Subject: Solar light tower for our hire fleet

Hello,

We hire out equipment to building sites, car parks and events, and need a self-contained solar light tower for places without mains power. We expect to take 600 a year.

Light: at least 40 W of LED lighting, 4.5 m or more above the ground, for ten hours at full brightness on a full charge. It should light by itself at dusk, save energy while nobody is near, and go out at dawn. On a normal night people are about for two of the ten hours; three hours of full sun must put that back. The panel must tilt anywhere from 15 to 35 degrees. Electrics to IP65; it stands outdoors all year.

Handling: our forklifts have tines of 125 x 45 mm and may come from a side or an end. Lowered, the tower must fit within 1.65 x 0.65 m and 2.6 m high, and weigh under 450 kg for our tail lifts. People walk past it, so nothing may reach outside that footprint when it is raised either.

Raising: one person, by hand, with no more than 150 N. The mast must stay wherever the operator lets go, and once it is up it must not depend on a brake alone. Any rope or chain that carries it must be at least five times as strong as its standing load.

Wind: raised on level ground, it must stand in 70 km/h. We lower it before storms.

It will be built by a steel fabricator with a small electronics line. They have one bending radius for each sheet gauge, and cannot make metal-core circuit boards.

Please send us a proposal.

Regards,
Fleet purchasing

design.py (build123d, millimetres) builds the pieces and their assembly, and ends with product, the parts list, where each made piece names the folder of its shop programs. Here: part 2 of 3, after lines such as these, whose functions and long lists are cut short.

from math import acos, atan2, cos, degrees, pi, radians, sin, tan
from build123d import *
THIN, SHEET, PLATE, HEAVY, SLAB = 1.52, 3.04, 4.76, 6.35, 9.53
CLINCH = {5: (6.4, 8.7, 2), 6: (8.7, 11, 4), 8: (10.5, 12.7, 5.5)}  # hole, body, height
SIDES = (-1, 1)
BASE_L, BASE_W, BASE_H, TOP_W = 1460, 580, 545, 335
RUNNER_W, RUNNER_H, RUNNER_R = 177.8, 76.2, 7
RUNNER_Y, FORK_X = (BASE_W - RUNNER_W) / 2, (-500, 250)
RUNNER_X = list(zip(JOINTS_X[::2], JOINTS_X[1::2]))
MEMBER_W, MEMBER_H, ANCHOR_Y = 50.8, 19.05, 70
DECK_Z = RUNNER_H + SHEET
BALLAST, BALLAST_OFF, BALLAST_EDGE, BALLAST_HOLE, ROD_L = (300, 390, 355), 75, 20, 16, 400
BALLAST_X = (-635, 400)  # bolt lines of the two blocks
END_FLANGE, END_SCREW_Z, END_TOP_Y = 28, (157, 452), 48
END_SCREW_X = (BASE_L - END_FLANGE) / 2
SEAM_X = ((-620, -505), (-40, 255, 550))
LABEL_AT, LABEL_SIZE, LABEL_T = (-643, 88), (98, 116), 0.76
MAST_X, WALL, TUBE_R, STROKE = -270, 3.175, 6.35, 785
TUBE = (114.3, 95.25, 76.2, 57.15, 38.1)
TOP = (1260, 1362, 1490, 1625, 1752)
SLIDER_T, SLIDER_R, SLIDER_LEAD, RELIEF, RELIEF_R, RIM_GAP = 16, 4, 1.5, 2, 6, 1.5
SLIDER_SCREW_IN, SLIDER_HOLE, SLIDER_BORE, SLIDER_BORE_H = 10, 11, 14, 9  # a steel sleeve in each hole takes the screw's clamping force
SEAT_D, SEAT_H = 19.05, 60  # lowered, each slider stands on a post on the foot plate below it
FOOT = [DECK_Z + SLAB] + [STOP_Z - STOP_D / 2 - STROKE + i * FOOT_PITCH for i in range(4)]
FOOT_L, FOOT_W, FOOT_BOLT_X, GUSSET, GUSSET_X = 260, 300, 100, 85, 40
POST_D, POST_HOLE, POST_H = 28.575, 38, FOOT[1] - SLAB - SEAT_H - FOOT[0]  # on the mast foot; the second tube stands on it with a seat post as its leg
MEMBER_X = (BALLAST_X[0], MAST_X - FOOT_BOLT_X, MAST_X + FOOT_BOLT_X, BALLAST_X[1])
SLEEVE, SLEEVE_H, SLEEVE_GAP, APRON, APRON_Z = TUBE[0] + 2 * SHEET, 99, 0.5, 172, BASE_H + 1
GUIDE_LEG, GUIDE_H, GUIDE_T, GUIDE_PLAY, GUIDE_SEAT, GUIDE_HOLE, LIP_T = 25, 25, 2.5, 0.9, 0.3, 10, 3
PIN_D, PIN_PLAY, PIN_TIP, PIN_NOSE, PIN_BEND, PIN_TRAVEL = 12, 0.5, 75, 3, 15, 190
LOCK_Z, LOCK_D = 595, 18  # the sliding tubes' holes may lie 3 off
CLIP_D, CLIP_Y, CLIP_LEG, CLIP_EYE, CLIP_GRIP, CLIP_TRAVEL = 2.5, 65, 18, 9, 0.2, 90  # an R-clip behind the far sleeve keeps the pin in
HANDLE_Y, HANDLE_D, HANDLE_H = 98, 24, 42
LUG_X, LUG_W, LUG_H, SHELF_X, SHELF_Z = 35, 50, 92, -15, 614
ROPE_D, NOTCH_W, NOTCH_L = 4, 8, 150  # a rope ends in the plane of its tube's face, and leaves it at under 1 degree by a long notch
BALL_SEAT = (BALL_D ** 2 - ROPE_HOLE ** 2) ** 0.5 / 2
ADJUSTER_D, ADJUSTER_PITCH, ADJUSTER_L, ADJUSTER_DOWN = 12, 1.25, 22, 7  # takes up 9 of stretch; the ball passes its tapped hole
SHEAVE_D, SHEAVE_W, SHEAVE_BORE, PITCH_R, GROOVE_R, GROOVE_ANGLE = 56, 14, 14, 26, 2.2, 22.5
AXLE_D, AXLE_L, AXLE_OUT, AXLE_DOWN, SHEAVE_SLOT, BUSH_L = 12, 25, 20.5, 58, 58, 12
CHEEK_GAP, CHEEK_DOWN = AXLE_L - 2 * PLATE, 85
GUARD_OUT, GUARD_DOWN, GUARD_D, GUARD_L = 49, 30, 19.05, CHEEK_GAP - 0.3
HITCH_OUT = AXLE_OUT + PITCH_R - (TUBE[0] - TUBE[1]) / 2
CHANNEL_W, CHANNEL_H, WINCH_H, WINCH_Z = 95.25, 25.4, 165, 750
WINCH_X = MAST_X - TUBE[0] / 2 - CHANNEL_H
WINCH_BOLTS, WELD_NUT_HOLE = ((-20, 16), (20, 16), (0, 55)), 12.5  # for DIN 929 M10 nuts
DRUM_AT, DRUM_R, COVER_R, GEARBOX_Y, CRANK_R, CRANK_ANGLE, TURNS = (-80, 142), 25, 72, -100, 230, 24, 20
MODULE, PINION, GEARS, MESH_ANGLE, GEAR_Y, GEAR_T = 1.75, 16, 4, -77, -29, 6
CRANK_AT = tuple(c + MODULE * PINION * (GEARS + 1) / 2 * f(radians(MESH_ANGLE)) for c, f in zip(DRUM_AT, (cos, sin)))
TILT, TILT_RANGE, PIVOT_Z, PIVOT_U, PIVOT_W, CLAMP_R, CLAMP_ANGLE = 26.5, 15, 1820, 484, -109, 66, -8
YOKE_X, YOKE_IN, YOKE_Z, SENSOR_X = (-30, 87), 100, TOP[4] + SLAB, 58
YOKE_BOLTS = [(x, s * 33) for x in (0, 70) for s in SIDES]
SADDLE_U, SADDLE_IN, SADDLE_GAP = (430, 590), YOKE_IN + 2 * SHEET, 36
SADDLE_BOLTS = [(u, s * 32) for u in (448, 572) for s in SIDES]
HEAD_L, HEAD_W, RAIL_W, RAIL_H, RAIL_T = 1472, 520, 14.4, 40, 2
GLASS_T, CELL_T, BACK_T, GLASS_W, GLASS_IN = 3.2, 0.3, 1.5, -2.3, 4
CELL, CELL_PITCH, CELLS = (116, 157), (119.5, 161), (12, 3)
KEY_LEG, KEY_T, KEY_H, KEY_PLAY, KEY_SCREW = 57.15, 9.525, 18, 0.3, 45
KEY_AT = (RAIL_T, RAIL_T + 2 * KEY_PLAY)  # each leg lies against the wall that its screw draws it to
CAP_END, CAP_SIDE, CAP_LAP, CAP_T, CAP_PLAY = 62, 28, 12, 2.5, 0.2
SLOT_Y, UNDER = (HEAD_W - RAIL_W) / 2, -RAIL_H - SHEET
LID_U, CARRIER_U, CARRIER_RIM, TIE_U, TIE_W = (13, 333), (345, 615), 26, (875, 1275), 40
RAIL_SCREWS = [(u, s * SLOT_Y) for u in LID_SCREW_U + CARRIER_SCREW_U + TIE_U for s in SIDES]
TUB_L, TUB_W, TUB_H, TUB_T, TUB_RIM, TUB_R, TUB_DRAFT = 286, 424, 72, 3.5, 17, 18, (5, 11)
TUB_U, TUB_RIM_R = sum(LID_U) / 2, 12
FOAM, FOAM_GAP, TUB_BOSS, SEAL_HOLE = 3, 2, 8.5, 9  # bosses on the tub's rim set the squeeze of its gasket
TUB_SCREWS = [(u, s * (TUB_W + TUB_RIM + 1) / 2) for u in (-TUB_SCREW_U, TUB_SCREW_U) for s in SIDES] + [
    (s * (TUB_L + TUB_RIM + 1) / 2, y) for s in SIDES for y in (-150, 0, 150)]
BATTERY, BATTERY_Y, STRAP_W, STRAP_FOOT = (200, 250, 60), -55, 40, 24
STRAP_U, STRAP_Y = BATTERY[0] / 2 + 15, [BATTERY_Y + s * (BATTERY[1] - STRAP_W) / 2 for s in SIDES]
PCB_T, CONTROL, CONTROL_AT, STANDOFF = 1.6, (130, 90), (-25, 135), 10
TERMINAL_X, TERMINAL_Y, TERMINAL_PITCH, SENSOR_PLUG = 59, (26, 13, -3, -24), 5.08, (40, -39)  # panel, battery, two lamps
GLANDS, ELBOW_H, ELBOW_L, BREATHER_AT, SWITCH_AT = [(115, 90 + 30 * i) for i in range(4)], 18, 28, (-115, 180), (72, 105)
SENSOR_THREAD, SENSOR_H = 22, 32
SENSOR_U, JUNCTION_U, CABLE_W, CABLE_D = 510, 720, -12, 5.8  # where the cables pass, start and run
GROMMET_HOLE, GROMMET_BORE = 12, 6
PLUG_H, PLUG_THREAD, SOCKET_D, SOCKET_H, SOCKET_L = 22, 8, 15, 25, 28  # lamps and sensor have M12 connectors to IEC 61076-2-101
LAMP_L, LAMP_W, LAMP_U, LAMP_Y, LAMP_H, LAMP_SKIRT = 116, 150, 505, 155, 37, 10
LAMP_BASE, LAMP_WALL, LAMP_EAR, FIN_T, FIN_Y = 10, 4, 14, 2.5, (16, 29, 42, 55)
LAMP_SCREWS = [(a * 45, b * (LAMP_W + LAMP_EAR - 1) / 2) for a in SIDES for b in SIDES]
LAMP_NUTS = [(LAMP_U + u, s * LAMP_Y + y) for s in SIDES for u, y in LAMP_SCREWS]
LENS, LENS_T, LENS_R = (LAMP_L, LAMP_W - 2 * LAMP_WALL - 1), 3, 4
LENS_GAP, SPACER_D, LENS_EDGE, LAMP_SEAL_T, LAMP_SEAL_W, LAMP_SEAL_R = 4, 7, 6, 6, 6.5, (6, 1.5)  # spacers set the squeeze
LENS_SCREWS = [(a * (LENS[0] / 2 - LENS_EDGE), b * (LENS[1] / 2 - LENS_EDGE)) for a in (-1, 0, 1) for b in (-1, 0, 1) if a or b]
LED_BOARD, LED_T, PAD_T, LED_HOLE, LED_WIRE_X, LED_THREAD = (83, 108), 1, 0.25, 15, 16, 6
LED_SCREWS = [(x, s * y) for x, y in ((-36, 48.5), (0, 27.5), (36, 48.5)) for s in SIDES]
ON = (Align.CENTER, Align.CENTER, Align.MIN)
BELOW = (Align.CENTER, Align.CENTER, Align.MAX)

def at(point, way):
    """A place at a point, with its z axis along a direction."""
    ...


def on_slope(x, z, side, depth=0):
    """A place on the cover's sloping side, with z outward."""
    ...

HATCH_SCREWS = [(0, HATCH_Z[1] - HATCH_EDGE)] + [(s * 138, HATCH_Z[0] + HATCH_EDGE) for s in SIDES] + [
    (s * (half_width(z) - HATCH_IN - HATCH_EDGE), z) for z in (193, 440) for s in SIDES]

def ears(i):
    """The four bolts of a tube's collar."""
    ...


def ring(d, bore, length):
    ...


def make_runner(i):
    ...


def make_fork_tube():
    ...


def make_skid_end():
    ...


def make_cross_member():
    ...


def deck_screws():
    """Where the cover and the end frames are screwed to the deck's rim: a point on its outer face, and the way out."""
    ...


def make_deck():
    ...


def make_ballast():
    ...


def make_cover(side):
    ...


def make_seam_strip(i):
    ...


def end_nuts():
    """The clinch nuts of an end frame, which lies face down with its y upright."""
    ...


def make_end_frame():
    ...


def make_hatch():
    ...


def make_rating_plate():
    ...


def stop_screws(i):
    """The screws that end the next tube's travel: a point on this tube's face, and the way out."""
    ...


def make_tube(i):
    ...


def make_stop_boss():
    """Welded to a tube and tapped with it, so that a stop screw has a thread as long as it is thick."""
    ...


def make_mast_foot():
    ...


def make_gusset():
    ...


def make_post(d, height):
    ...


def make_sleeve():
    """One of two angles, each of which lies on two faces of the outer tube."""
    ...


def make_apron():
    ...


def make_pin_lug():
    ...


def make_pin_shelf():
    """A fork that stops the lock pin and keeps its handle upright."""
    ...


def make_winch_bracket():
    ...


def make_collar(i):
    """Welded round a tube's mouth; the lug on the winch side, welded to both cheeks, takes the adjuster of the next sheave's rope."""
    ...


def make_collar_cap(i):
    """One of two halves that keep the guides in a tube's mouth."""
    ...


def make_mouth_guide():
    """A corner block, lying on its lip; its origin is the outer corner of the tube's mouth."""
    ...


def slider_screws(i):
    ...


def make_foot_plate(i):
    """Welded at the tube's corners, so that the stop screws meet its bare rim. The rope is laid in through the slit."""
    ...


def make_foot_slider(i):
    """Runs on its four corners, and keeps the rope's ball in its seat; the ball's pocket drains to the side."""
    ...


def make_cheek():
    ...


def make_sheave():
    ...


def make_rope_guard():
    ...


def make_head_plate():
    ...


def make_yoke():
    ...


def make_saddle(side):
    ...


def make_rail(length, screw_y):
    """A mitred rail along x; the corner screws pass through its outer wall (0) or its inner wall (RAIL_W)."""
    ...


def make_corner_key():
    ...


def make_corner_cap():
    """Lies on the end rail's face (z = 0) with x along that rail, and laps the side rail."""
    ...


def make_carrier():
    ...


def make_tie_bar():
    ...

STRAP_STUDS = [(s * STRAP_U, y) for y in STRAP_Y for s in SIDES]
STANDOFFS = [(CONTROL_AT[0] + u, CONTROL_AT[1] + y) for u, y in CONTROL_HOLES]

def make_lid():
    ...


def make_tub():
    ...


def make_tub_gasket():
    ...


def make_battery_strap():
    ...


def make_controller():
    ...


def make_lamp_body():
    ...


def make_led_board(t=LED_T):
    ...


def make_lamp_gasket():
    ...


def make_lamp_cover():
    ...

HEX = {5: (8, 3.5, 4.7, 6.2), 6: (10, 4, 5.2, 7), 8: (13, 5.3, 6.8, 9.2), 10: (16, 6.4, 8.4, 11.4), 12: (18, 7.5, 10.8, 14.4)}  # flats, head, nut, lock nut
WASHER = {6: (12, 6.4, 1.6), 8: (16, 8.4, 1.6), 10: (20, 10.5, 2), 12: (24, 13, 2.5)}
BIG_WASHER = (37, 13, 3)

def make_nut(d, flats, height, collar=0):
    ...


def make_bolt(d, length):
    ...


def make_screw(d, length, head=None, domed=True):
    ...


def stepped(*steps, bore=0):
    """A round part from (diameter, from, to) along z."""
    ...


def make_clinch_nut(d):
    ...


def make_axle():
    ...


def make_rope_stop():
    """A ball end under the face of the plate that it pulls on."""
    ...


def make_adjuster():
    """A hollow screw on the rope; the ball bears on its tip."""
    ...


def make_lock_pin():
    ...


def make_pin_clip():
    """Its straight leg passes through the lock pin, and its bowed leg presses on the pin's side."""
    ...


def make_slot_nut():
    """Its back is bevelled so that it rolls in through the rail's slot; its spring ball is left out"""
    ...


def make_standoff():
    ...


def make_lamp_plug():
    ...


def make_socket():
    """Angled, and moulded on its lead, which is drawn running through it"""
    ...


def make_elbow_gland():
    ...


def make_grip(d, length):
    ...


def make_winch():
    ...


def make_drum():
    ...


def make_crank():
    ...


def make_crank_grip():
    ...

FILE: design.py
def make_backsheet():
    with BuildPart() as p:
        Box(HEAD_L - 2 * GLASS_IN, HEAD_W - 2 * GLASS_IN, BACK_T, align=ON)
        with Locations((JUNCTION_U - HEAD_L / 2, 0)):
            Box(60, 80, 18, align=BELOW)  # junction box
    return p.part


if __name__ == "__main__":
    head = Pos(MAST_X, 0, PIVOT_Z) * Rot(0, -TILT, 0) * Pos(-PIVOT_U, 0, -PIVOT_W)
    flip, facing = Rot(180, 0, 0), Rot(90, 0, 0)
    ends = [Rot(0, 0, turn) * Plane.YZ.offset(-BASE_L / 2).location for turn in (0, 180)]
    runners = [[Pos(x, s * RUNNER_Y, RUNNER_H / 2) * Plane.YZ.location for s in SIDES] for x, _ in RUNNER_X]
    feet = [Pos(MAST_X, 0, z) for z in FOOT]
    tops = [Pos(MAST_X, 0, z) for z in TOP]
    faces = [top * Pos(-size / 2, 0, 0) * facing for top, size in zip(tops[:4], TUBE)]
    axles = [face * Pos(-AXLE_OUT, -AXLE_DOWN) for face in faces]
    guards = [face * Pos(-GUARD_OUT, -GUARD_DOWN) for face in faces]
    ear_places = [tops[i] * Pos(*ear) for i in range(4) for ear in ears(i)]
    winch = Pos(WINCH_X, 0, WINCH_Z)
    crank = winch * Pos(CRANK_AT[0], GEARBOX_Y, CRANK_AT[1]) * facing * Rot(0, 0, CRANK_ANGLE)
    drum = winch * Pos(DRUM_AT[0], 0, DRUM_AT[1]) * facing
    lock = Pos(MAST_X, 0, LOCK_Z)
    yoke = Pos(MAST_X, 0, YOKE_Z)
    pivots = [Pos(MAST_X, 0, PIVOT_Z) * Rot(-90 * s, 0, 0) for s in SIDES]
    clamps = [Pos(CLAMP_R * cos(radians(CLAMP_ANGLE)), 0, CLAMP_R * sin(radians(CLAMP_ANGLE))) * pivot for pivot in pivots]
    middle = head * Pos(HEAD_L / 2, 0, 0)
    halves = [middle * Rot(0, 0, turn) for turn in (0, 180)]
    corners = [half * Pos(-HEAD_L / 2, 0, -RAIL_H / 2) * Rot(turn, 0, 0) * Pos(0, -HEAD_W / 2) for half in halves for turn in (0, 180)]
    lid = head * Pos(TUB_U, 0, UNDER)
    tub = lid * Pos(0, 0, -FOAM_GAP)
    board = lid * Pos(*CONTROL_AT, SHEET - STANDOFF) * flip
    switch = tub * Pos(*SWITCH_AT, -TUB_H)
    sensor = tops[4] * Pos(SENSOR_X, 0)
    lamps = [head * Pos(LAMP_U, s * LAMP_Y, UNDER - LAMP_H) for s in SIDES]
    stops = [feet[i] * at(*screw) for i in range(4) for screw in stop_screws(i)]
    slider_seats = [feet[i] * Pos(x, y, SLIDER_BORE_H - SLIDER_T - SLAB) for i in range(1, 5) for x, y in slider_screws(i)]
    hitches = [tops[i] * Pos(-TUBE[i] / 2 - HITCH_OUT, 0) for i in range(3)]
    adjusters = [hitch * Pos(0, 0, -ADJUSTER_DOWN) for hitch in hitches]
    rope_ends = [feet[i] * Pos(-TUBE[i] / 2, 0, -SLAB) for i in range(1, 5)] + adjusters
    cover_screws = [at(*screw) * Pos(0, 0, THIN) for screw in deck_screws()] + [
        on_slope(a * END_SCREW_X, z, s) for s in SIDES for a in SIDES for z in END_SCREW_Z] + [
        Pos(a * END_SCREW_X, s * END_TOP_Y, BASE_H) for s in SIDES for a in SIDES] + [Pos(x, 0, BASE_H) for row in SEAM_X for x in row]
    anchors = [Pos(MAST_X + a * FOOT_BOLT_X, b * ANCHOR_Y, FOOT[0]) for a in SIDES for b in SIDES]
    rods = [Pos(x, s * ANCHOR_Y) for x in BALLAST_X for s in SIDES]
    sockets = [lamp * Pos(0, 0, LAMP_BASE + PLUG_H - PLUG_THREAD) for lamp in lamps] + [sensor * Pos(0, 0, SENSOR_H - PLUG_THREAD)]

    def copies(piece, places):
        return [place * piece for place in places]

    nut = {d: make_nut(d, HEX[d][0], HEX[d][2], HEX[d][3]) for d in (5, 8, 10, 12)}
    washer = {d: ring(*WASHER[d]) for d in WASHER}
    clinch6, screw6, screw5 = make_clinch_nut(6), make_screw(6, 12), make_screw(5, 12)

    assembly = Compound(children=[
        *copies(make_runner(0), runners[0]),  # Short runner
        *copies(make_runner(1), runners[1]),  # Middle runner
        *copies(make_runner(2), runners[2]),  # Long runner
        *copies(make_fork_tube(), [Pos(x, 0, RUNNER_H / 2) * facing for x in FORK_X]),  # Fork tube
        *copies(make_skid_end(), [end * Pos(0, RUNNER_H / 2) for end in ends]),  # Skid end
        *copies(make_cross_member(), [Pos(x, 0, RUNNER_H - MEMBER_H) for x in MEMBER_X]),  # Cross member
        Pos(0, 0, RUNNER_H) * make_deck(),  # Deck-1
        *copies(make_ballast(), [Pos(x, 0, DECK_Z) * Rot(0, 0, turn) for x, turn in zip(BALLAST_X, (0, 180))]),  # Ballast block
        *copies(stepped((12, -ROD_L, 0)), [rod * Pos(0, 0, RUNNER_H - MEMBER_H + ROD_L) for rod in rods]),  # Ballast rod
        *copies(ring(*BIG_WASHER), [rod * Pos(0, 0, DECK_Z + BALLAST[2]) for rod in rods]),  # Ballast washer
        *copies(nut[12], [rod * Pos(0, 0, DECK_Z + BALLAST[2] + BIG_WASHER[2]) for rod in rods]),  # Ballast nut
        *copies(washer[12], anchors),  # Anchor washer
        *copies(make_bolt(12, 35), [place * Pos(0, 0, WASHER[12][2]) for place in anchors]),  # Foot bolt
        Pos() * make_cover(-1),  # Near cover-1
        Pos() * make_cover(1),  # Far cover-1
        Pos(0, 0, BASE_H - 2 * THIN) * make_seam_strip(0),  # Short seam strip-1
        Pos(0, 0, BASE_H - 2 * THIN) * make_seam_strip(1),  # Long seam strip-1
        *copies(make_end_frame(), ends),  # End frame
        *copies(make_hatch(), [end * Pos(0, 0, -THIN) for end in ends]),  # Hatch
        Pos(*LABEL_AT, BASE_H) * make_rating_plate(),  # Rating plate-1
        *copies(clinch6, [at(*screw) * Pos(0, 0, -SHEET) * flip for screw in deck_screws()]),  # Rim nut
        *copies(clinch6, [end * place for end in ends for place in end_nuts()]),  # Frame nut
        *copies(clinch6, [Pos(x, 0, BASE_H - 2 * THIN) * flip for row in SEAM_X for x in row]),  # Seam nut
        *copies(screw6, cover_screws),  # Cover screw
        *copies(screw6, [end * Pos(y, z, -THIN) * flip for end in ends for y, z in HATCH_SCREWS]),  # Hatch screw

        feet[0] * make_tube(0),  # Outer tube-1
        feet[1] * make_tube(1),  # Second tube-1
        feet[2] * make_tube(2),  # Third tube-1
        feet[3] * make_tube(3),  # Fourth tube-1
        feet[4] * make_tube(4),  # Top tube-1
        Pos(MAST_X, 0, DECK_Z) * make_mast_foot(),  # Mast foot-1

        *copies(make_gusset(), [feet[0] * Rot(0, 0, turn) * Pos(s * GUSSET_X - HEAVY / 2, TUBE[0] / 2) * Plane.YZ.location for turn in (0, 180) for s in SIDES]),  # Gusset
        feet[0] * make_post(POST_D, POST_H),  # Rest post-1
        *copies(make_post(SEAT_D, SEAT_H), feet[1:4] + [feet[1] * Pos(0, 0, -SLAB - SEAT_H)]),  # Seat post
        Pos(MAST_X, 0, APRON_Z) * make_apron(),  # Apron-1
        *copies(make_sleeve(), [Pos(MAST_X, 0, APRON_Z + SHEET) * Rot(0, 0, turn) * Pos(0, SLEEVE / 2) * facing for turn in (180, 0)]),  # Sleeve
        Pos(MAST_X + LUG_X, -SLEEVE / 2, APRON_Z + SHEET + SLEEVE_H - LUG_H) * Plane.YZ.location * make_pin_lug(),  # Pin lug-1

        Pos(MAST_X, 0, SHELF_Z - SHEET) * make_pin_shelf(),  # Pin shelf-1
        lock * make_lock_pin(),  # Lock pin-1
        Pos(MAST_X, -HANDLE_Y, SHELF_Z + 1) * make_grip(HANDLE_D, HANDLE_H),  # Lock pin grip-1
        lock * Pos(0, CLIP_Y) * Plane.ZX.location * make_pin_clip(),  # Pin clip-1
        tops[0] * Pos(0, 0, -HEAVY) * make_collar(0),  # Outer collar-1
        tops[1] * Pos(0, 0, -HEAVY) * make_collar(1),  # Second collar-1
        tops[2] * Pos(0, 0, -HEAVY) * make_collar(2),  # Third collar-1
        tops[3] * Pos(0, 0, -HEAVY) * make_collar(3),  # Fourth collar-1
        *copies(make_collar_cap(0), [tops[0] * Pos(0, 0, LIP_T) * Rot(0, 0, turn) for turn in (0, 180)]),  # Outer cap
        *copies(make_collar_cap(1), [tops[1] * Pos(0, 0, LIP_T) * Rot(0, 0, turn) for turn in (0, 180)]),  # Second cap
        *copies(make_collar_cap(2), [tops[2] * Pos(0, 0, LIP_T) * Rot(0, 0, turn) for turn in (0, 180)]),  # Third cap
        *copies(make_collar_cap(3), [tops[3] * Pos(0, 0, LIP_T) * Rot(0, 0, turn) for turn in (0, 180)]),  # Fourth cap
        *copies(make_mouth_guide(), [tops[i] * Rot(0, 0, 90 * k) * Pos(TUBE[i] / 2, TUBE[i] / 2) * Plane.YX.location for i in range(4) for k in range(4)]),  # Mouth guide
        *copies(make_bolt(8, 25), [place * Pos(0, 0, LIP_T + PLATE) for place in ear_places]),  # Collar bolt
        *copies(nut[8], [place * Pos(0, 0, -HEAVY) * flip for place in ear_places]),  # Collar nut
        feet[1] * Pos(0, 0, -SLAB) * make_foot_plate(1),  # Second foot plate-1
        feet[2] * Pos(0, 0, -SLAB) * make_foot_plate(2),  # Third foot plate-1
        feet[3] * Pos(0, 0, -SLAB) * make_foot_plate(3),  # Fourth foot plate-1
        feet[4] * Pos(0, 0, -SLAB) * make_foot_plate(4),  # Top foot plate-1
        feet[1] * Pos(0, 0, -SLAB - SLIDER_T) * make_foot_slider(1),  # Second slider-1
        feet[2] * Pos(0, 0, -SLAB - SLIDER_T) * make_foot_slider(2),  # Third slider-1
        feet[3] * Pos(0, 0, -SLAB - SLIDER_T) * make_foot_slider(3),  # Fourth slider-1
        feet[4] * Pos(0, 0, -SLAB - SLIDER_T) * make_foot_slider(4),  # Top slider-1
        *copies(ring(SLIDER_HOLE, 8.4, SLIDER_T - SLIDER_BORE_H), slider_seats),  # Slider sleeve
        *copies(make_screw(8, 16, (13, 8, 6), domed=False), [seat * flip for seat in slider_seats]),  # Slider screw
        *copies(make_stop_boss(), stops),  # Stop boss
        *copies(make_bolt(8, 12), [stop * Pos(0, 0, PLATE) for stop in stops[:4]]),  # Stop bolt
        *copies(stepped((8, -12, 0)), [stop * Pos(0, 0, PLATE) for stop in stops[4:]]),  # Stop screw
        *copies(make_cheek(), [face * Pos(0, 0, z) for face in faces for z in (CHEEK_GAP / 2, -AXLE_L / 2)]),  # Cheek
        *copies(make_sheave(), axles),  # Sheave
        *copies(ring(SHEAVE_BORE + 0.05, AXLE_D + 0.05, BUSH_L), [axle * Pos(0, 0, -BUSH_L / 2) for axle in axles]),  # Sheave bush
        *copies(make_axle(), [axle * flip * Pos(0, 0, AXLE_L / 2) for axle in axles]),  # Sheave axle
        *copies(nut[10], [axle * Pos(0, 0, AXLE_L / 2) for axle in axles]),  # Axle nut
        *copies(make_rope_guard(), [guard * Pos(0, 0, -CHEEK_GAP / 2) for guard in guards]),  # Rope guard
        *copies(make_bolt(8, 40), [guard * flip * Pos(0, 0, AXLE_L / 2) for guard in guards]),  # Guard bolt
        *copies(nut[8], [guard * Pos(0, 0, AXLE_L / 2) for guard in guards]),  # Guard nut
        *copies(make_rope_stop(), rope_ends),  # Rope stop
        *copies(make_adjuster(), adjusters),  # Rope adjuster
        *copies(make_nut(ADJUSTER_D, 18, 6), hitches),  # Adjuster nut

        winch * make_winch_bracket(),  # Winch bracket-1
        *copies(make_nut(10, 17, 8), [winch * at((HEAVY, y, z), (1, 0, 0)) for y, z in WINCH_BOLTS]),  # Weld nut
        *copies(make_bolt(10, 20), [winch * at((-3, y, z), (-1, 0, 0)) for y, z in WINCH_BOLTS]),  # Winch bolt
        winch * make_winch(),  # Winch-1
        winch * Pos(-104, 0, 35) * facing * stepped((15, -37, 37)),  # Winch spacer-1
        drum * make_drum(),  # Winch drum-1
        crank * make_crank(),  # Winch crank-1
        crank * Pos(0, 0, 33) * make_grip(35, 8),  # Crank cap-1
        crank * Pos(0, -CRANK_R, 33) * make_crank_grip(),  # Crank grip-1

        tops[4] * make_head_plate(),  # Head plate-1
        yoke * make_yoke(),  # Yoke-1
        *copies(make_bolt(8, 25), [yoke * Pos(x, y, SHEET) for x, y in YOKE_BOLTS]),  # Yoke bolt
        *copies(nut[8], [tops[4] * Pos(x, y) * flip for x, y in YOKE_BOLTS]),  # Yoke nut
        sensor * stepped((28, -30, 0), (20, 0, SENSOR_THREAD), (12, SENSOR_THREAD, SENSOR_H)),  # Motion sensor-1
        yoke * Pos(SENSOR_X, 0, SHEET) * make_nut(20, 26, 6),  # Sensor nut-1
        head * make_saddle(-1),  # Near saddle-1
        head * make_saddle(1),  # Far saddle-1
        *copies(make_bolt(12, 25), [place * Pos(0, 0, SADDLE_IN / 2 + SHEET) for place in pivots]),  # Pivot bolt
        *copies(nut[12], [place * Pos(0, 0, YOKE_IN / 2) * flip for place in pivots]),  # Pivot nut
        *copies(make_bolt(10, 25), [place * Pos(0, 0, SADDLE_IN / 2 + SHEET) for place in clamps]),  # Clamp bolt
        *copies(washer[10], [place * Pos(0, 0, YOKE_IN / 2) * flip for place in clamps]),  # Clamp washer
        *copies(nut[10], [place * Pos(0, 0, YOKE_IN / 2 - WASHER[10][2]) * flip for place in clamps]),  # Clamp nut
        head * Pos(0, 0, UNDER) * make_carrier(),  # Carrier-1
        *copies(make_clinch_nut(8), [head * Pos(u, y, UNDER + SHEET) for u, y in SADDLE_BOLTS]),  # Saddle nut
        *copies(washer[8], [head * Pos(u, y, UNDER - SHEET) * flip for u, y in SADDLE_BOLTS]),  # Saddle washer
        *copies(make_bolt(8, 16), [head * Pos(u, y, UNDER - SHEET - WASHER[8][2]) * flip for u, y in SADDLE_BOLTS]),  # Saddle bolt
        *copies(make_clinch_nut(5), [head * Pos(u, y, UNDER + SHEET) for u, y in LAMP_NUTS]),  # Lamp nut
        head * Pos(SENSOR_U, 0, UNDER) * stepped((17, -2, 0), (GROMMET_HOLE, 0, SHEET), (17, SHEET, SHEET + 2), bore=GROMMET_BORE),  # Grommet-1
        *copies(make_socket(), sockets),  # Cable socket

        middle * Pos(0, 0, GLASS_W - GLASS_T - CELL_T - BACK_T) * make_backsheet(),  # Panel backsheet-1
        *copies(Box(*CELL, CELL_T, align=BELOW), [middle * Pos(0, 0, GLASS_W - GLASS_T) * place for place in GridLocations(*CELL_PITCH, *CELLS)]),  # Panel cell
        middle * Pos(0, 0, GLASS_W) * Box(HEAD_L - 2 * GLASS_IN, HEAD_W - 2 * GLASS_IN, GLASS_T, align=BELOW),  # Panel glass-1
        *copies(make_rail(HEAD_L, RAIL_W), [half * Pos(0, -HEAD_W / 2) for half in halves]),  # Side rail
        *copies(make_rail(HEAD_W, 0), [half * Pos(-HEAD_L / 2, 0) * Rot(0, 0, -90) for half in halves]),  # End rail
        *copies(make_corner_key(), [corner * Pos(*KEY_AT) for corner in corners]),  # Corner key
        *copies(make_corner_cap(), [corner * Plane.YZ.location for corner in corners]),  # Corner cap
        *copies(screw5, [corner * at((-CAP_T, KEY_SCREW, 0), (-1, 0, 0)) for corner in corners]),  # Cap screw
        *copies(make_screw(5, 10), [corner * at((KEY_SCREW, RAIL_W, 0), (0, 1, 0)) for corner in corners]),  # Key screw
        *copies(make_slot_nut(), [head * Pos(u, y, RAIL_T - RAIL_H) for u, y in RAIL_SCREWS]),  # Slot nut
        *copies(washer[6], [head * Pos(u, y, UNDER) * flip for u, y in RAIL_SCREWS]),  # Rail washer
        *copies(make_screw(6, 12, (10, 6, 5), domed=False), [head * Pos(u, y, UNDER - WASHER[6][2]) * flip for u, y in RAIL_SCREWS]),  # Rail screw
        *copies(make_tie_bar(), [head * Pos(u, 0, UNDER) for u in TIE_U]),  # Tie bar

        lid * make_lid(),  # Lid-1
        *copies(make_clinch_nut(5), [lid * Pos(u, y, SHEET) for u, y in TUB_SCREWS]),  # Lid nut
        *copies(stepped((5, 0, 12)), [lid * Pos(u, y, SHEET) * flip for u, y in STRAP_STUDS]),  # Strap stud
        *copies(make_standoff(), [lid * Pos(u, y, SHEET) * flip for u, y in STANDOFFS]),  # Standoff
        board * make_controller(),  # Controller-1
        *copies(make_screw(3, 5), [lid * Pos(u, y, SHEET - STANDOFF - PCB_T) * flip for u, y in STANDOFFS]),  # Controller screw
        *copies(Box(BATTERY[0] - 10, 25, FOAM, align=BELOW), [lid * Pos(0, y) for y in STRAP_Y]),  # Battery pad
        lid * Pos(0, BATTERY_Y, -FOAM_GAP) * Box(*BATTERY, align=BELOW),  # Battery-1
        *copies(make_battery_strap(), [lid * Pos(0, y) * Rot(0, 0, turn) for y, turn in zip(STRAP_Y, (0, 180))]),  # Battery strap
        *copies(nut[5], [lid * Pos(u, y, -THIN) * flip for u, y in STRAP_STUDS]),  # Strap nut
        *copies(make_elbow_gland(), [lid * Pos(u, y, SHEET) for u, y in GLANDS]),  # Elbow gland
        lid * Pos(*BREATHER_AT, SHEET) * stepped((12, -8, 0), (17, 0, 8)),  # Breather-1
        *copies(make_nut(12, 17, 5), [lid * Pos(u, y) * flip for u, y in GLANDS + [BREATHER_AT]]),  # Gland nut
        lid * Pos(0, 0, -FOAM) * make_tub_gasket(),  # Tub gasket-1
        tub * make_tub(),  # Battery tub-1
        *copies(screw5, [tub * Pos(u, y, -TUB_T) * flip for u, y in TUB_SCREWS]),  # Tub screw
        switch * stepped((15, -4.8, -2.8), (22, -2.8, -0.8), (19, -0.8, 14), (17, 14, 30)),  # Main switch-1
        switch * flip * ring(22, 19, 1),  # Switch seal-1
        switch * Pos(0, 0, TUB_T) * make_nut(19, 22, 3),  # Switch nut-1

        *copies(make_lamp_body(), lamps),  # Lamp body
        *copies(make_lamp_plug(), [lamp * Pos(0, 0, LAMP_BASE) for lamp in lamps]),  # Lamp plug
        *copies(make_led_board(PAD_T), [lamp * flip for lamp in lamps]),  # Thermal pad
        *copies(make_led_board(), [lamp * flip * Pos(0, 0, PAD_T) for lamp in lamps]),  # LED board
        *copies(make_screw(3, 6), [lamp * Pos(u, y, -PAD_T - LED_T) * flip for lamp in lamps for u, y in LED_SCREWS]),  # LED board screw
        *copies(make_lamp_gasket(), [lamp * Pos(0, 0, -(LAMP_SEAL_T + LENS_GAP) / 2) for lamp in lamps]),  # Lamp gasket
        *copies(ring(SPACER_D, 4.3, LENS_GAP), [lamp * Pos(u, y, -LENS_GAP) for lamp in lamps for u, y in LENS_SCREWS]),  # Lamp spacer
        *copies(make_lamp_cover(), [lamp * Pos(0, 0, -LENS_GAP - LENS_T) for lamp in lamps]),  # Lamp cover
        *copies(make_screw(4, 14), [lamp * Pos(u, y, -LENS_GAP - LENS_T) * flip for lamp in lamps for u, y in LENS_SCREWS]),  # Lamp cover screw
        *copies(screw5, [lamp * Pos(u, y, LAMP_H - LAMP_WALL) * flip for lamp in lamps for u, y in LAMP_SCREWS]),  # Lamp screw
    ])

    X, Y, Z, U, W = Vector(1, 0, 0), Vector(0, 1, 0), Vector(0, 0, 1), Plane(head).x_dir, Plane(head).z_dir
    ORDINAL = ("Outer", "Second", "Third", "Fourth", "Top")
    STAGE = ("base", "stage 2", "stage 3", "stage 4", "stage 5")
    tubes = [f"{name} tube-1" for name in ORDINAL]
    WINCH = "hand winch 500 kg with load brake, gears 4:1"
    PANEL = "solar laminate 130 W, 36 cells, 18 V at 7.2 A, 22 V open circuit, 1464 x 512, with junction box"
    PIN = "hardened hitch pin 12 x 170 with cross hole, bent handle and grip"
    GALVANISED, STAINLESS, STEEL = "zinc steel", "stainless steel", "mild steel S235"

    def n(name, first=1, last=None):
        return [f"{name}-{k}" for k in range(first, (last or first) + 1)]

    def put(names, way=Z, travel=60):
        return {"put": names, "from": way, "travel": travel}

    def made(material, finish, *names):
        return {name: {"folder": name.lower().replace(" ", "_"), "material": material, "finish": finish} for name in names}

    def bought(what, *names, **more):
        return {name: {"bought": what, **more} for name in names}

    def thread(d, pitch, start, end, male=True):
        return [{"male": male, "d": d, "pitch": pitch, "from": [0, 0, start], "to": [0, 0, end]}]

    def joined(how, names, *others):
        return [[name, other, how] for name in names for other in others]

    def point(place, *xyz):
        return (place * Pos(*xyz)).position

    def hitch_parts(i):
        return (n("Rope adjuster", i + 1) + n("Adjuster nut", i + 1) + n("Rope stop", i + 5)) * (i < 3)

    def bosses(i):
        return n("Stop boss", 2 * i + 3 if i else 1, 2 * i + 4)

    def mouth_parts(i):
        return n(f"{ORDINAL[i]} collar") + n(f"{ORDINAL[i]} cap", 1, 2) + n("Cheek", 2 * i + 1, 2 * i + 2) + bosses(i) + hitch_parts(i) + [
            c for name in ("Mouth guide", "Collar bolt", "Collar nut") for c in n(name, 4 * i + 1, 4 * i + 4)] + [
            f"{name}-{i + 1}" for name in ("Sheave axle", "Axle nut", "Rope guard", "Guard bolt", "Guard nut")]

    def foot_parts(i):
        return [tubes[i], f"{ORDINAL[i]} foot plate-1", f"{ORDINAL[i]} slider-1", f"Rope stop-{i}"] + [
            c for name in ("Slider sleeve", "Slider screw") for c in n(name, 2 * i - 1, 2 * i)] + n("Seat post", 4) * (i == 1) + n("Seat post", i) * (i < 4)

    def post_steps(i):
        """A foot plate gets its posts before it is welded to its tube."""
        posts = [put(n("Seat post", i))] + [put(n("Seat post", 4), -Z)] * (i == 1)
        return [{"group": f"foot {i + 1}", "steps": [{"put": n(f"{ORDINAL[i]} foot plate")}, *posts]}, put([f"@foot {i + 1}"], -Z, 80)]

    def foot_steps(i):
        return [put(n("Rope stop", i), -Z), put(n(f"{ORDINAL[i]} slider"), -Z, 120), *[put(n(name, 2 * i - 1, 2 * i), -Z) for name in ("Slider sleeve", "Slider screw")]]

    def hitch_steps(i):
        """The made-up rope brings its adjuster and nut along; its ball goes ahead through the collar's lug."""
        adjuster, lock_nut, ball = hitch_parts(i)
        return [{"group": f"hitch {i + 1}", "steps": [{"put": [adjuster]}, put([lock_nut], -Z, 30), put([ball], -Z, 30)]}, put([f"@hitch {i + 1}"], Z, 30)]

    def collar_steps(i):
        return [put(n(f"{ORDINAL[i]} collar")), put(n("Cheek", 2 * i + 1, 2 * i + 2), -X), *[put([boss], Vector(way)) for boss, (_, way) in zip(bosses(i), stop_screws(i))]]

    def nest_steps(i):
        """The next stage goes into tube i, whose mouth is then closed and given its sheave."""
        screws = [put(n("Stop screw", 2 * i - 1), -Y, 20), put(n("Stop screw", 2 * i), Y, 20)] if i else [put(n("Stop bolt", 1, 2), -X), put(n("Stop bolt", 3, 4), X)]
        return [*(hitch_steps(i) if i < 3 else []), put([f"@{STAGE[i + 1]}"], Z, TOP[i]), *screws,
                *[{"put": n("Mouth guide", 4 * i + k + 1), "path": [Z * (GUIDE_H + 2), Vector(*ear) * 0.8]} for k, ear in enumerate(ears(i))],
                put(n(f"{ORDINAL[i]} cap", 1), -Y, 120), put(n(f"{ORDINAL[i]} cap", 2), Y, 120),
                put(n("Collar bolt", 4 * i + 1, 4 * i + 4), Z, 30), put(n("Collar nut", 4 * i + 1, 4 * i + 4), -Z, 20),
                {"group": f"sheave {i + 1}", "steps": [{"put": n("Sheave", i + 1)}, put(n("Sheave bush", i + 1), Y, 20)]},
                put([f"@sheave {i + 1}"], -X, 90), put(n("Sheave axle", i + 1), Y), put(n("Axle nut", i + 1), -Y),
                put(n("Rope guard", i + 1), -X), put(n("Guard bolt", i + 1), Y), put(n("Guard nut", i + 1), -Y)]

    def rope(i):
        """From the drum, or the collar below, over the sheave of tube i and down to the foot of the next tube."""
        hub = axles[i].position
        if i:
            start = [[STAGE[i - 1], point(adjusters[i - 1], 0, 0, -2 * BALL_SEAT), Z], [STAGE[i], hub - X * PITCH_R, Z]]
        else:
            leaves = point(drum, -DRUM_R, 6, 0)  # three more turns always stay on the drum
            way = (hub - X * PITCH_R - leaves).normalized()
            start = [["drum", point(drum, 0, -DRUM_R, 0), -X], ["base", leaves, way], ["base", hub + way.rotate(Axis.Y, -90) * PITCH_R, way]]
        return {"d": ROPE_D, "finish": "steel", "through": start + [
            [STAGE[i], hub + Z * PITCH_R, X], [STAGE[i], hub + X * PITCH_R, -Z],
            [STAGE[i + 1], point(rope_ends[i], -ROPE_D / 2, 0, SLAB + NOTCH_L), -Z], [STAGE[i + 1], point(rope_ends[i], 0, 0, SLAB + 3), -Z],
            [STAGE[i + 1], point(rope_ends[i], 0, 0, -2 * BALL_SEAT), -Z]]}

    def via(place, xyz, way, body="head"):
        return [body, point(place, *xyz), point(place, *way) - place.position]

    def wire(d, colour, *through):
        return {"d": d, "finish": f"{colour} rubber", "through": list(through)}

    def terminal(block, pole):
        return via(board, (TERMINAL_X + 2, TERMINAL_Y[block] + pole * TERMINAL_PITCH, PCB_T + 4), -X)

    def into_tub(k, *start):
        """A sheathed cable that runs under the laminate, over the carrier's rim and in through elbow gland k."""
        gland = lid * Pos(*GLANDS[k], SHEET)
        return wire(CABLE_D, "black", *start, via(head, (CARRIER_U[0] + 3, GLANDS[k][1], CABLE_W), -X), via(gland, (ELBOW_L, 0, ELBOW_H), -X), via(gland, (2, 0, ELBOW_H), -X),
                    via(gland, (0, 0, ELBOW_H - 2), -Z), via(gland, (0, 0, -12), -Z), via(gland, (-20, 0, -39), -X))

    def from_socket(k, body="head"):
        return [via(sockets[k], xyz, way, body) for xyz, way in (((0, 0, PLUG_THREAD), Z), ((0, 0, SOCKET_H - 2), Z), ((-2, 0, SOCKET_H), -X), ((-SOCKET_L, 0, SOCKET_H), -X))]

    def wiring():
        """Panel, battery, switch, lamps and sensor, core by core"""
        poles = list(enumerate(("red", "blue")))
        panel = into_tub(2, via(head, (JUNCTION_U - 30, 20, CABLE_W), -X))
        motion = into_tub(1, *from_socket(2, STAGE[4]), via(head, (SENSOR_U, 0, UNDER - 15), Z), via(head, (SENSOR_U, 0, UNDER + 8), Z), via(head, (SENSOR_U - 25, 15, CABLE_W - 8), -X))
        cables = [panel, motion, *[wire(2.4, colour, panel["through"][-1], terminal(0, pole)) for pole, colour in poles]]
        for k, colour in enumerate(("red", "yellow", "blue")):
            cables.append(wire(1.3, colour, motion["through"][-1], via(board, (SENSOR_PLUG[0] + 2.5 * k, SENSOR_PLUG[1], PCB_T + 6), -Z)))
        for k, lamp in enumerate(lamps):
            feed = into_tub(3 * k, via(lamp, (0, 0, 0), Z), *from_socket(k), via(sockets[k], (-65, 60 * SIDES[k], SOCKET_H + 5), -X))  # with slack to let the lamp down
            cables.append(feed)
            for (pole, colour), s in zip(poles, SIDES):
                cables += [wire(1.8, colour, feed["through"][-1], terminal(2 + k, pole)),
                           wire(1.8, colour, via(lamp, (0, 0, 0), -Z), via(lamp, (4 * s, 0, -2.6), X * s), via(lamp, (LED_WIRE_X * s, 0, -PAD_T - LED_T - 0.9), X * s))]
        plus, minus = [via(lid, (SWITCH_AT[0] + x, BATTERY_Y + BATTERY[1] / 2, -25), Y) for x in (4, -12)]
        slack = [[via(lid, (30, 85, z), -X), via(lid, (-80, 105, z), Y), via(lid, (30, 125, z), X)] for z in (-58, -50)]  # lets the tub come down
        return cables + [wire(3, "red", plus, *slack[0], via(switch, (4, 8, 42), -Y), via(switch, (4, 0, 30), -Z)),
                         wire(3, "red", via(switch, (-4, 0, 30), Z), via(switch, (-14, -8, 38), -X), *slack[1], via(lid, (52, 124, -28), Z), terminal(1, 0)),
                         wire(3, "blue", minus, terminal(1, 1))]

    def lamp_steps(k):
        return [{"put": n("Lamp body", k)}, put(n("Lamp plug", k), W), put(n("Thermal pad", k), -W), put(n("LED board", k), -W), put(n("LED board screw", 6 * k - 5, 6 * k), -W),
                put(n("Lamp gasket", k), -W), put(n("Lamp spacer", 8 * k - 7, 8 * k), -W), put(n("Lamp cover", k), -W), put(n("Lamp cover screw", 8 * k - 7, 8 * k), -W), put(n("Cable socket", k), W)]

    def end_frame_steps(k):
        return [{"put": n("End frame", k + 1)}] + [put(n("Frame nut", 13 * k + j + 1), Plane(ends[k] * place).z_dir, 10) for j, place in enumerate(end_nuts())]

    def end_rail_steps(k, along, out):
        return [{"put": n("End rail", k)}, put(n("Corner key", 2 * k - 1), -along, 70), put(n("Corner key", 2 * k), along, 70),
                put(n("Corner cap", 2 * k - 1, 2 * k), out, 70), put(n("Cap screw", 2 * k - 1, 2 * k), out, 20)]

    head_counts = {
        "Near saddle": 1, "Far saddle": 1, "Clamp bolt": 2, "Clamp washer": 2, "Clamp nut": 2, "Pivot bolt": 2, "Pivot nut": 2, "Carrier": 1, "Saddle bolt": 4, "Saddle washer": 4, "Saddle nut": 4, "Grommet": 1,
        "Panel backsheet": 1, "Panel cell": 36, "Panel glass": 1, "Side rail": 2, "End rail": 2, "Corner key": 4, "Corner cap": 4, "Cap screw": 4, "Key screw": 4,
        "Slot nut": 14, "Rail washer": 14, "Rail screw": 14, "Tie bar": 2, "Lid": 1, "Lid nut": 10, "Standoff": 4, "Controller": 1, "Controller screw": 4,
        "Battery": 1, "Battery strap": 2, "Battery pad": 2, "Strap stud": 4, "Strap nut": 4, "Elbow gland": 4, "Breather": 1, "Gland nut": 5, "Tub gasket": 1, "Battery tub": 1, "Tub screw": 10, "Main switch": 1, "Switch seal": 1, "Switch nut": 1,
        "Lamp body": 2, "Lamp plug": 2, "Cable socket": 2, "Thermal pad": 2, "LED board": 2, "LED board screw": 12, "Lamp gasket": 2, "Lamp cover": 2, "Lamp spacer": 16, "Lamp cover screw": 16, "Lamp screw": 8, "Lamp nut": 8}
    brake = ["Winch-1", "Winch crank-1"]

    product = {
        "name": "Solar light tower",
        "yearly": 600,
        "pieces": {
            **made(STEEL, GALVANISED, "Short runner", "Middle runner", "Long runner", "Fork tube", "Skid end", "Cross member", "Deck", "Mast foot", "Gusset", "Rest post", "Seat post", "Apron", "Sleeve",
                   "Pin lug", "Pin shelf", "Cheek", "Rope guard", "Winch bracket", "Stop boss", "Head plate", "Near saddle", "Far saddle", "Battery strap",
                   *[f"{o} tube" for o in ORDINAL], *[f"{o} {part}" for o in ORDINAL[:4] for part in ("collar", "cap")], *[f"{o} foot plate" for o in ORDINAL[1:]]),
            **made("structural steel S355", GALVANISED, "Yoke", "Carrier"),
            **made("steel DC01", "#eef2f5 paint", "Near cover", "Far cover", "Short seam strip", "Long seam strip", "End frame", "Hatch"),
            **made("steel C45", "zinc steel", "Sheave"),
            **made("acetal (POM)", "#8d948f plastic", "Mouth guide", *[f"{o} slider" for o in ORDINAL[1:]]),
            **made("aluminium 5052-H32", "#3c4146 paint", "Rating plate"),
            **made("aluminium 5052-H32", "aluminium", "Lid", "Tie bar"),
            **made("aluminium 6063-T6", "aluminium", "Side rail", "End rail", "Corner key", "Lamp body"),
            **made("ASA", "#55565c plastic", "Corner cap"),
            **made("ASA", "#9a9da0 plastic", "Battery tub"),
            **made("foam", "black rubber", "Tub gasket"),  # closed-cell EPDM
            **made("foam", "grey rubber", "Lamp gasket"),  # closed-cell silicone
            **made("PC", "clear", "Lamp cover"),
            **made("FR4", "green", "Controller"),
            **made("FR4", "white", "LED board"),
            # Hexagon bolts are class 8.8; each bolt, screw or stud that has no lock nut has a nylon locking patch
            **bought("ISO4017 M8x12", "Stop bolt"), **bought("ISO4017 M8x16", "Saddle bolt"), **bought("ISO4017 M8x25", "Collar bolt", "Yoke bolt"),
            **bought("ISO4017 M8x40", "Guard bolt"), **bought("ISO4017 M10x20", "Winch bolt"), **bought("ISO4017 M10x25", "Clamp bolt"),
            **bought("ISO4017 M12x25", "Pivot bolt"), **bought("ISO4017 M12x35", "Foot bolt"), **bought("ROD M12x400", "Ballast rod"), **bought("ISO4762 M8x16", "Slider screw", finish=STAINLESS),
            **bought("ISO4026 M8x12", "Stop screw", finish=GALVANISED), **bought("ISO7380 M6x12", "Cover screw", "Hatch screw", finish=STAINLESS), **bought("ISO4762 M6x12", "Rail screw", finish=STAINLESS),
            **bought("ISO7380 M5x12", "Cap screw", "Tub screw", "Lamp screw", finish=STAINLESS), **bought("ISO7380 M5x10", "Key screw", finish=STAINLESS), **bought("ISO7380 M4x14", "Lamp cover screw", finish=STAINLESS),
            **bought("ISO7045 M3x5", "Controller screw"), **bought("ISO7045 M3x6", "LED board screw"),
            **bought("ISO7040 M8", "Collar nut", "Guard nut", "Yoke nut"), **bought("ISO7040 M10", "Axle nut", "Clamp nut"),
            **bought("ISO7040 M12", "Pivot nut", "Ballast nut"), **bought("ISO7040 M5", "Strap nut"), **bought("ISO4035 M12x1.25", "Adjuster nut"),
            **bought("ISO7089 M6", "Rail washer"), **bought("ISO7089 M8", "Saddle washer"), **bought("ISO7089 M10", "Clamp washer"), **bought("ISO7089 M12", "Anchor washer"),
            **bought("CLINCH M6", "Rim nut", "Frame nut", "Seam nut"), **bought("CLINCH M5", "Lid nut", "Lamp nut"), **bought("STUD M5x12", "Strap stud"),
            **bought("elbow cable gland M12 x 1.5 IP68, with sealing lip", "Elbow gland", material="PA6", finish="black plastic", threads=thread(12, 1.5, 0, -8)),
            **bought("membrane vent plug M12 x 1.5 IP68, with sealing lip", "Breather", material="PA6", finish="black plastic", threads=thread(12, 1.5, 0, -8)),
            **bought("panel connector M12 IP67, 4 A, with leads and sealing lip", "Lamp plug", material="PA6", finish="black plastic", threads=thread(12, 1.5, 0, -8) + thread(12, 1, PLUG_H - PLUG_THREAD, PLUG_H)),
            **bought("angled cable connector M12 IP67, 4 A, with lead", "Cable socket", material="PA6", finish="black plastic", threads=thread(12, 1, 0, PLUG_THREAD, False)),
            **bought("self-clinching nut M8", "Saddle nut", material="steel C45", finish=GALVANISED, threads=thread(8, 1.25, -0.9, CLINCH[8][2], False)),
            **bought("roll-in T-nut M6, 10 x 25, for slot 6, with spring ball", "Slot nut", material="stainless steel 304", finish=STAINLESS, threads=thread(6, 1, -1.4, 4.6, False)),
            **bought("large washer ISO 7093 M12", "Ballast washer", material=STEEL, finish=GALVANISED),
            **bought("precast concrete ballast block 300 x 390 x 355", "Ballast block", material="concrete", finish="#9b9a94 paint", grams=96000),  # the concrete's own colour
            **bought("blind self-clinching standoff M3 x 10", "Standoff", material="stainless steel 304", finish=STAINLESS, threads=thread(3, 0.5, STANDOFF, STANDOFF - 4, False)),
            **bought("compression limiter for M8, 8.4 x 11 x 7", "Slider sleeve", material="steel C45", finish=GALVANISED),
            **bought("spacer 4.3 x 7 x 4", "Lamp spacer", material="aluminium 6061-T6", finish="aluminium"),
            **bought("self-adhesive foam tape 25 x 3", "Battery pad", material="foam", finish="black rubber"),
            **bought("weld nut DIN 929 M10", "Weld nut", material=STEEL, finish=GALVANISED, threads=thread(10, 1.5, 0, 8, False)),
            **bought("gland lock nut M12 x 1.5", "Gland nut", material="PA6", finish="grey plastic", threads=thread(12, 1.5, 0, 5, False)),
            **bought("lock nut M20 x 1.5", "Sensor nut", material="PA6", finish="grey plastic", threads=thread(20, 1.5, 0, 6, False)),
            **bought("panel nut M19 x 1", "Switch nut", material="stainless steel 304", finish=STAINLESS, threads=thread(19, 1, 0, 3, False)),
            **bought("shoulder screw ISO 7379 12 x 25, M10, class 12.9, zinc flake", "Sheave axle", material="alloy steel 42CrMo4", finish="zinc steel", threads=thread(10, 1.5, -AXLE_L, -AXLE_L - 16)),
            **bought("wrapped bronze bush 12 x 14 x 12, lined with PTFE", "Sheave bush", material="phosphor bronze", finish="bronze"),
            **bought("swaged ball end MS20664 for wire rope 4 mm, 7 x 19, 12 kN", "Rope stop", material="stainless steel 304", finish=STAINLESS),
            **bought("hollow cable adjusting screw M12 x 1.25 x 22", "Rope adjuster", material="stainless steel 304", finish=STAINLESS, threads=thread(ADJUSTER_D, ADJUSTER_PITCH, 0, ADJUSTER_L)),
            **bought("thermal pad 0.25 mm, 3 W/mK, cut to size", "Thermal pad", material="silicone", finish="grey rubber"),
            **bought("sealing washer 19 x 22 x 1", "Switch seal", material="rubber EPDM", finish="black rubber"),
            **bought("rubber grommet 12 x 6", "Grommet", material="rubber EPDM", finish="black rubber"),
            **bought(PIN, "Lock pin", material="stainless steel 420", finish=STAINLESS),
            **bought(PIN, "Lock pin grip", material="PA6", finish="black plastic"),
            **bought("R-clip DIN 11024 2.5", "Pin clip", material="spring steel", finish=GALVANISED, flexible=True),
            **bought(WINCH, "Winch", material=STEEL, finish="#1b1d21 paint", grams=3200),
            **bought(WINCH, "Winch spacer", "Winch drum", "Winch crank", material=STEEL, finish="zinc steel"),
            **bought(WINCH, "Crank cap", "Crank grip", material="PP", finish="black plastic"),
            **bought(PANEL, "Panel backsheet", material="PET", finish="white plastic"),
            **bought(PANEL, "Panel cell", material="silicon", finish="#232c45 paint"),  # the cells' own colour; they lie bonded between glass and backsheet
            **bought(PANEL, "Panel glass", material="glass", finish="clear"),
            **bought("LiFePO4 battery pack 12.8 V 51.2 Ah 656 Wh with protection board and thermistor", "Battery", finish="#2a55b0 plastic", grams=5600),
            **bought("PIR motion sensor 12-24 V 0.01 W IP65, M20, with M12 connector", "Motion sensor", material="ASA", finish="#a9aba6 plastic", threads=thread(20, 1.5, 0, SENSOR_THREAD) + thread(12, 1, SENSOR_THREAD, SENSOR_H)),
            **bought("latching push switch 19 mm 24 V 15 A IP67", "Main switch", finish=STAINLESS, grams=25, threads=thread(19, 1, 0, 14)),
        },
        "bodies": {
            "base": ["Deck-1"],
            **{STAGE[i]: foot_parts(i) + mouth_parts(i) + n("Stop screw", 2 * i - 1, 2 * i) for i in (1, 2, 3)},
            STAGE[4]: foot_parts(4) + ["Head plate-1", "Yoke-1", "Motion sensor-1", "Sensor nut-1", "Cable socket-3"] + n("Yoke bolt", 1, 4) + n("Yoke nut", 1, 4),
            "head": [c for name, count in head_counts.items() for c in n(name, 1, count)],
            **{f"sheave {k}": n("Sheave", k) + n("Sheave bush", k) for k in (1, 2, 3, 4)},
            "crank": ["Winch crank-1", "Crank cap-1", "Crank grip-1"],
            "drum": ["Winch drum-1"],
            "lock pin": ["Lock pin-1", "Lock pin grip-1"],
            "pin clip": ["Pin clip-1"],
        },
        "joins": [
            # MIG welds, galvanised afterwards
            *joined("weld", ["Fork tube-1", "Skid end-1", "Cross member-1", "Deck-1"], *n("Short runner", 1, 2)),
            *joined("weld", n("Fork tube", 1, 2) + n("Cross member", 2, 3) + n("Deck"), *n("Middle runner", 1, 2)),
            *joined("weld", ["Fork tube-2", "Skid end-2", "Cross member-4", "Deck-1"], *n("Long runner", 1, 2)),
            *joined("weld", ["Apron-1", "Winch bracket-1", "Mast foot-1"] + n("Sleeve", 1, 2) + n("Gusset", 1, 4), tubes[0]),
            *joined("weld", n("Gusset", 1, 4) + n("Rest post"), "Mast foot-1"), ["Seat post-4", "Second foot plate-1", "weld"],
            *[[f"Seat post-{i}", f"{ORDINAL[i]} foot plate-1", "weld"] for i in (1, 2, 3)],
            ["Pin lug-1", "Sleeve-1", "weld"], ["Pin shelf-1", "Pin lug-1", "weld"], ["Head plate-1", tubes[4], "weld"],
            *[join for i in range(4) for join in joined("weld", n(f"{ORDINAL[i]} collar") + n("Cheek", 2 * i + 1, 2 * i + 2) + bosses(i), tubes[i])],
            *[join for i in range(4) for join in joined("weld", n("Cheek", 2 * i + 1, 2 * i + 2), f"{ORDINAL[i]} collar-1")],
            *[[f"{ORDINAL[i]} foot plate-1", tubes[i], "weld"] for i in range(1, 5)],
            # Projection and spot welds
            *joined("weld", n("Weld nut", 1, 3), "Winch bracket-1"), *joined("weld", ["Short seam strip-1", "Long seam strip-1"], "Far cover-1"),
            # Pressed in after coating: the bushes hold by their oversize, the others by clinching the sheet
            *joined("press", n("Rim nut", 1, 14), "Deck-1"), *joined("press", n("Frame nut", 1, 13), "End frame-1"), *joined("press", n("Frame nut", 14, 26), "End frame-2"),
            *joined("press", n("Seam nut", 1, 2), "Short seam strip-1"), *joined("press", n("Seam nut", 3, 5), "Long seam strip-1"),
            *joined("press", n("Lid nut", 1, 10) + n("Strap stud", 1, 4) + n("Standoff", 1, 4), "Lid-1"), *joined("press", n("Saddle nut", 1, 4) + n("Lamp nut", 1, 8), "Carrier-1"),
            *[[f"Sheave bush-{k}", f"Sheave-{k}", "press"] for k in (1, 2, 3, 4)],
            # The laminate's EVA film, adhesive tape, and silicone in the frame's groove
            *joined("glue", n("Panel cell", 1, 36), "Panel backsheet-1", "Panel glass-1"),
            ["Rating plate-1", "Far cover-1", "glue"], *joined("glue", n("Battery pad", 1, 2), "Lid-1"), *joined("glue", n("Side rail", 1, 2) + n("End rail", 1, 2), "Panel backsheet-1"),
        ],
        "joints": [
            {"name": "crank", "type": "hinge", "on": "base", "moves": "crank", "at": crank.position, "axis": Y, "range": [0, 360 * TURNS], "holds_by": brake, "after": {"pin clip": CLIP_TRAVEL, "lock pin": PIN_TRAVEL}},
            {"name": "drum", "type": "hinge", "on": "base", "moves": "drum", "at": drum.position, "axis": -Y},
            *[{"name": f"lift {i + 1}", "type": "slide", "on": STAGE[i - 1], "moves": STAGE[i], "at": tops[i - 1].position, "axis": Z, "range": [0, STROKE]} for i in range(1, 5)],
            *[{"name": f"sheave {i + 1}", "type": "hinge", "on": STAGE[i], "moves": f"sheave {i + 1}", "at": axles[i].position, "axis": -Y} for i in range(4)],
            {"name": "tilt", "type": "hinge", "on": STAGE[4], "moves": "head", "at": [MAST_X, 0, PIVOT_Z], "axis": -Y, "range": [-TILT_RANGE, TILT_RANGE], "holds_by": ["Near saddle-1", "Yoke-1"]},
            {"name": "lock pin", "type": "slide", "on": "base", "moves": "lock pin", "at": lock.position, "axis": -Y, "range": [0, PIN_TRAVEL], "comes_out": True, "after": {"pin clip": CLIP_TRAVEL}},
            {"name": "pin clip", "type": "slide", "on": "lock pin", "moves": "pin clip", "at": point(lock, 0, CLIP_Y, 0), "axis": X, "range": [0, CLIP_TRAVEL], "comes_out": True, "holds_by": ["Pin clip-1", "Lock pin-1"]},
        ],
        "stops": [
            *[{"joint": f"lift {i + 1}", "at": 0, "between": [f"{ORDINAL[i]} slider-1", f"Seat post-{i - 1}"]} for i in (2, 3, 4)],
            {"joint": "lift 2", "at": 0, "between": ["Seat post-4", "Rest post-1"]},
            *[{"joint": f"lift {i + 1}", "at": STROKE, "between": [f"{ORDINAL[i]} foot plate-1", f"Stop screw-{2 * i - 2}" if i > 1 else "Stop bolt-1"]} for i in range(1, 5)],
            {"joint": "lock pin", "at": 0, "between": ["Lock pin-1", "Pin shelf-1"]},
            *[{"joint": "tilt", "at": s * TILT_RANGE, "between": ["Clamp bolt-1", "Yoke-1"]} for s in SIDES],
        ],
        "bends": [["Pin clip-1", "Lock pin-1"]],
        "couples": [
            {"follows": "drum", "drive": "crank", "ratio": 1 / GEARS, "between": ["Winch drum-1", "Winch crank-1"]},
            {"follows": "lift 2", "drive": "drum", "ratio": STROKE * GEARS / (360 * TURNS), "cable": True},
            *[{"follows": f"lift {i + 1}", "drive": f"lift {i}", "ratio": 1, "cable": True} for i in (2, 3, 4)],
        ],
        "cables": [rope(i) for i in range(4)] + wiring(),
        "order": [
            # Each weldment is galvanised before anything is screwed or pressed to it; the ropes come made up and proof loaded
            {"put": n("Fork tube")}, put(n("Short runner", 1, 2), -X), put(n("Middle runner", 1, 2), X), put(n("Fork tube", 2), X), put(n("Long runner", 1, 2), X),
            put(n("Skid end", 1, 2) + n("Cross member", 1, 4), Z, 100), put(n("Deck")),
            *[put(n("Rim nut", k + 1), -Vector(way), 10) for k, (_, way) in enumerate(deck_screws())],
            {"group": STAGE[4], "steps": [{"put": [tubes[4]]}, put(n("Top foot plate"), -Z), put(n("Head plate")), *foot_steps(4)]},
            *[{"group": STAGE[i], "steps": [{"put": [tubes[i]]}, *post_steps(i), *collar_steps(i), *foot_steps(i), *nest_steps(i)]} for i in (3, 2, 1)],
            {"group": "winch bracket", "steps": [{"put": n("Winch bracket")}, put(n("Weld nut", 1, 3), X)]},
            {"group": "mast", "steps": [
                {"put": n("Mast foot")}, put(n("Rest post")), put([tubes[0]], Z, 100), put(n("Gusset", 1, 2), Y), put(n("Gusset", 3, 4), -Y),
                put(n("Apron"), Z, 750), put(n("Sleeve", 1), -X - Y), put(n("Sleeve", 2), X + Y), put(n("Pin lug"), -Y), put(n("Pin shelf"), -Y), put(["@winch bracket"], -X),
                *collar_steps(0), *nest_steps(0)]},
            put(["@mast"]), put(n("Anchor washer", 1, 4)), put(n("Foot bolt", 1, 4)),
            put(n("Ballast block", 1, 2), Z, 400), put(n("Ballast rod", 1, 4), Z, ROD_L), put(n("Ballast washer", 1, 4)), put(n("Ballast nut", 1, 4)),
            *[{"group": f"end {k + 1}", "steps": end_frame_steps(k)} for k in (0, 1)],
            put(["@end 1"], -X), put(n("Cover screw", 11, 12), -X), put(["@end 2"], X), put(n("Cover screw", 13, 14), X),
            {"group": "far half", "steps": [{"put": n("Far cover")}, put(["Short seam strip-1", "Long seam strip-1"], -Z), put(n("Seam nut", 1, 5), -Z), put(n("Rating plate"))]},

            put(["@far half"], Y, 350), put(n("Cover screw", 6, 10), Y), put(n("Cover screw", 19, 22), Plane(cover_screws[18]).z_dir),
            put(n("Near cover"), -Y, 350), put(n("Cover screw", 1, 5), -Y), put(n("Cover screw", 15, 18), Plane(cover_screws[14]).z_dir), put(n("Cover screw", 23, 31)),
            put(n("Hatch", 1), -X), put(n("Hatch screw", 1, 7), -X), put(n("Hatch", 2), X), put(n("Hatch screw", 8, 14), X),
            put(["Winch-1", "Winch spacer-1", "Winch drum-1", "Winch crank-1", "Crank cap-1", "Crank grip-1"], -X), put(n("Winch bolt", 1, 3), -X, 150),
            put(["Lock pin-1", "Lock pin grip-1"], -Y, PIN_TRAVEL), put(n("Pin clip"), X, CLIP_TRAVEL),

            put(n("Yoke")), put(n("Yoke bolt", 1, 4)), put(n("Yoke nut", 1, 4), -Z, 25), put(n("Motion sensor"), -Z, 40), put(n("Sensor nut")),
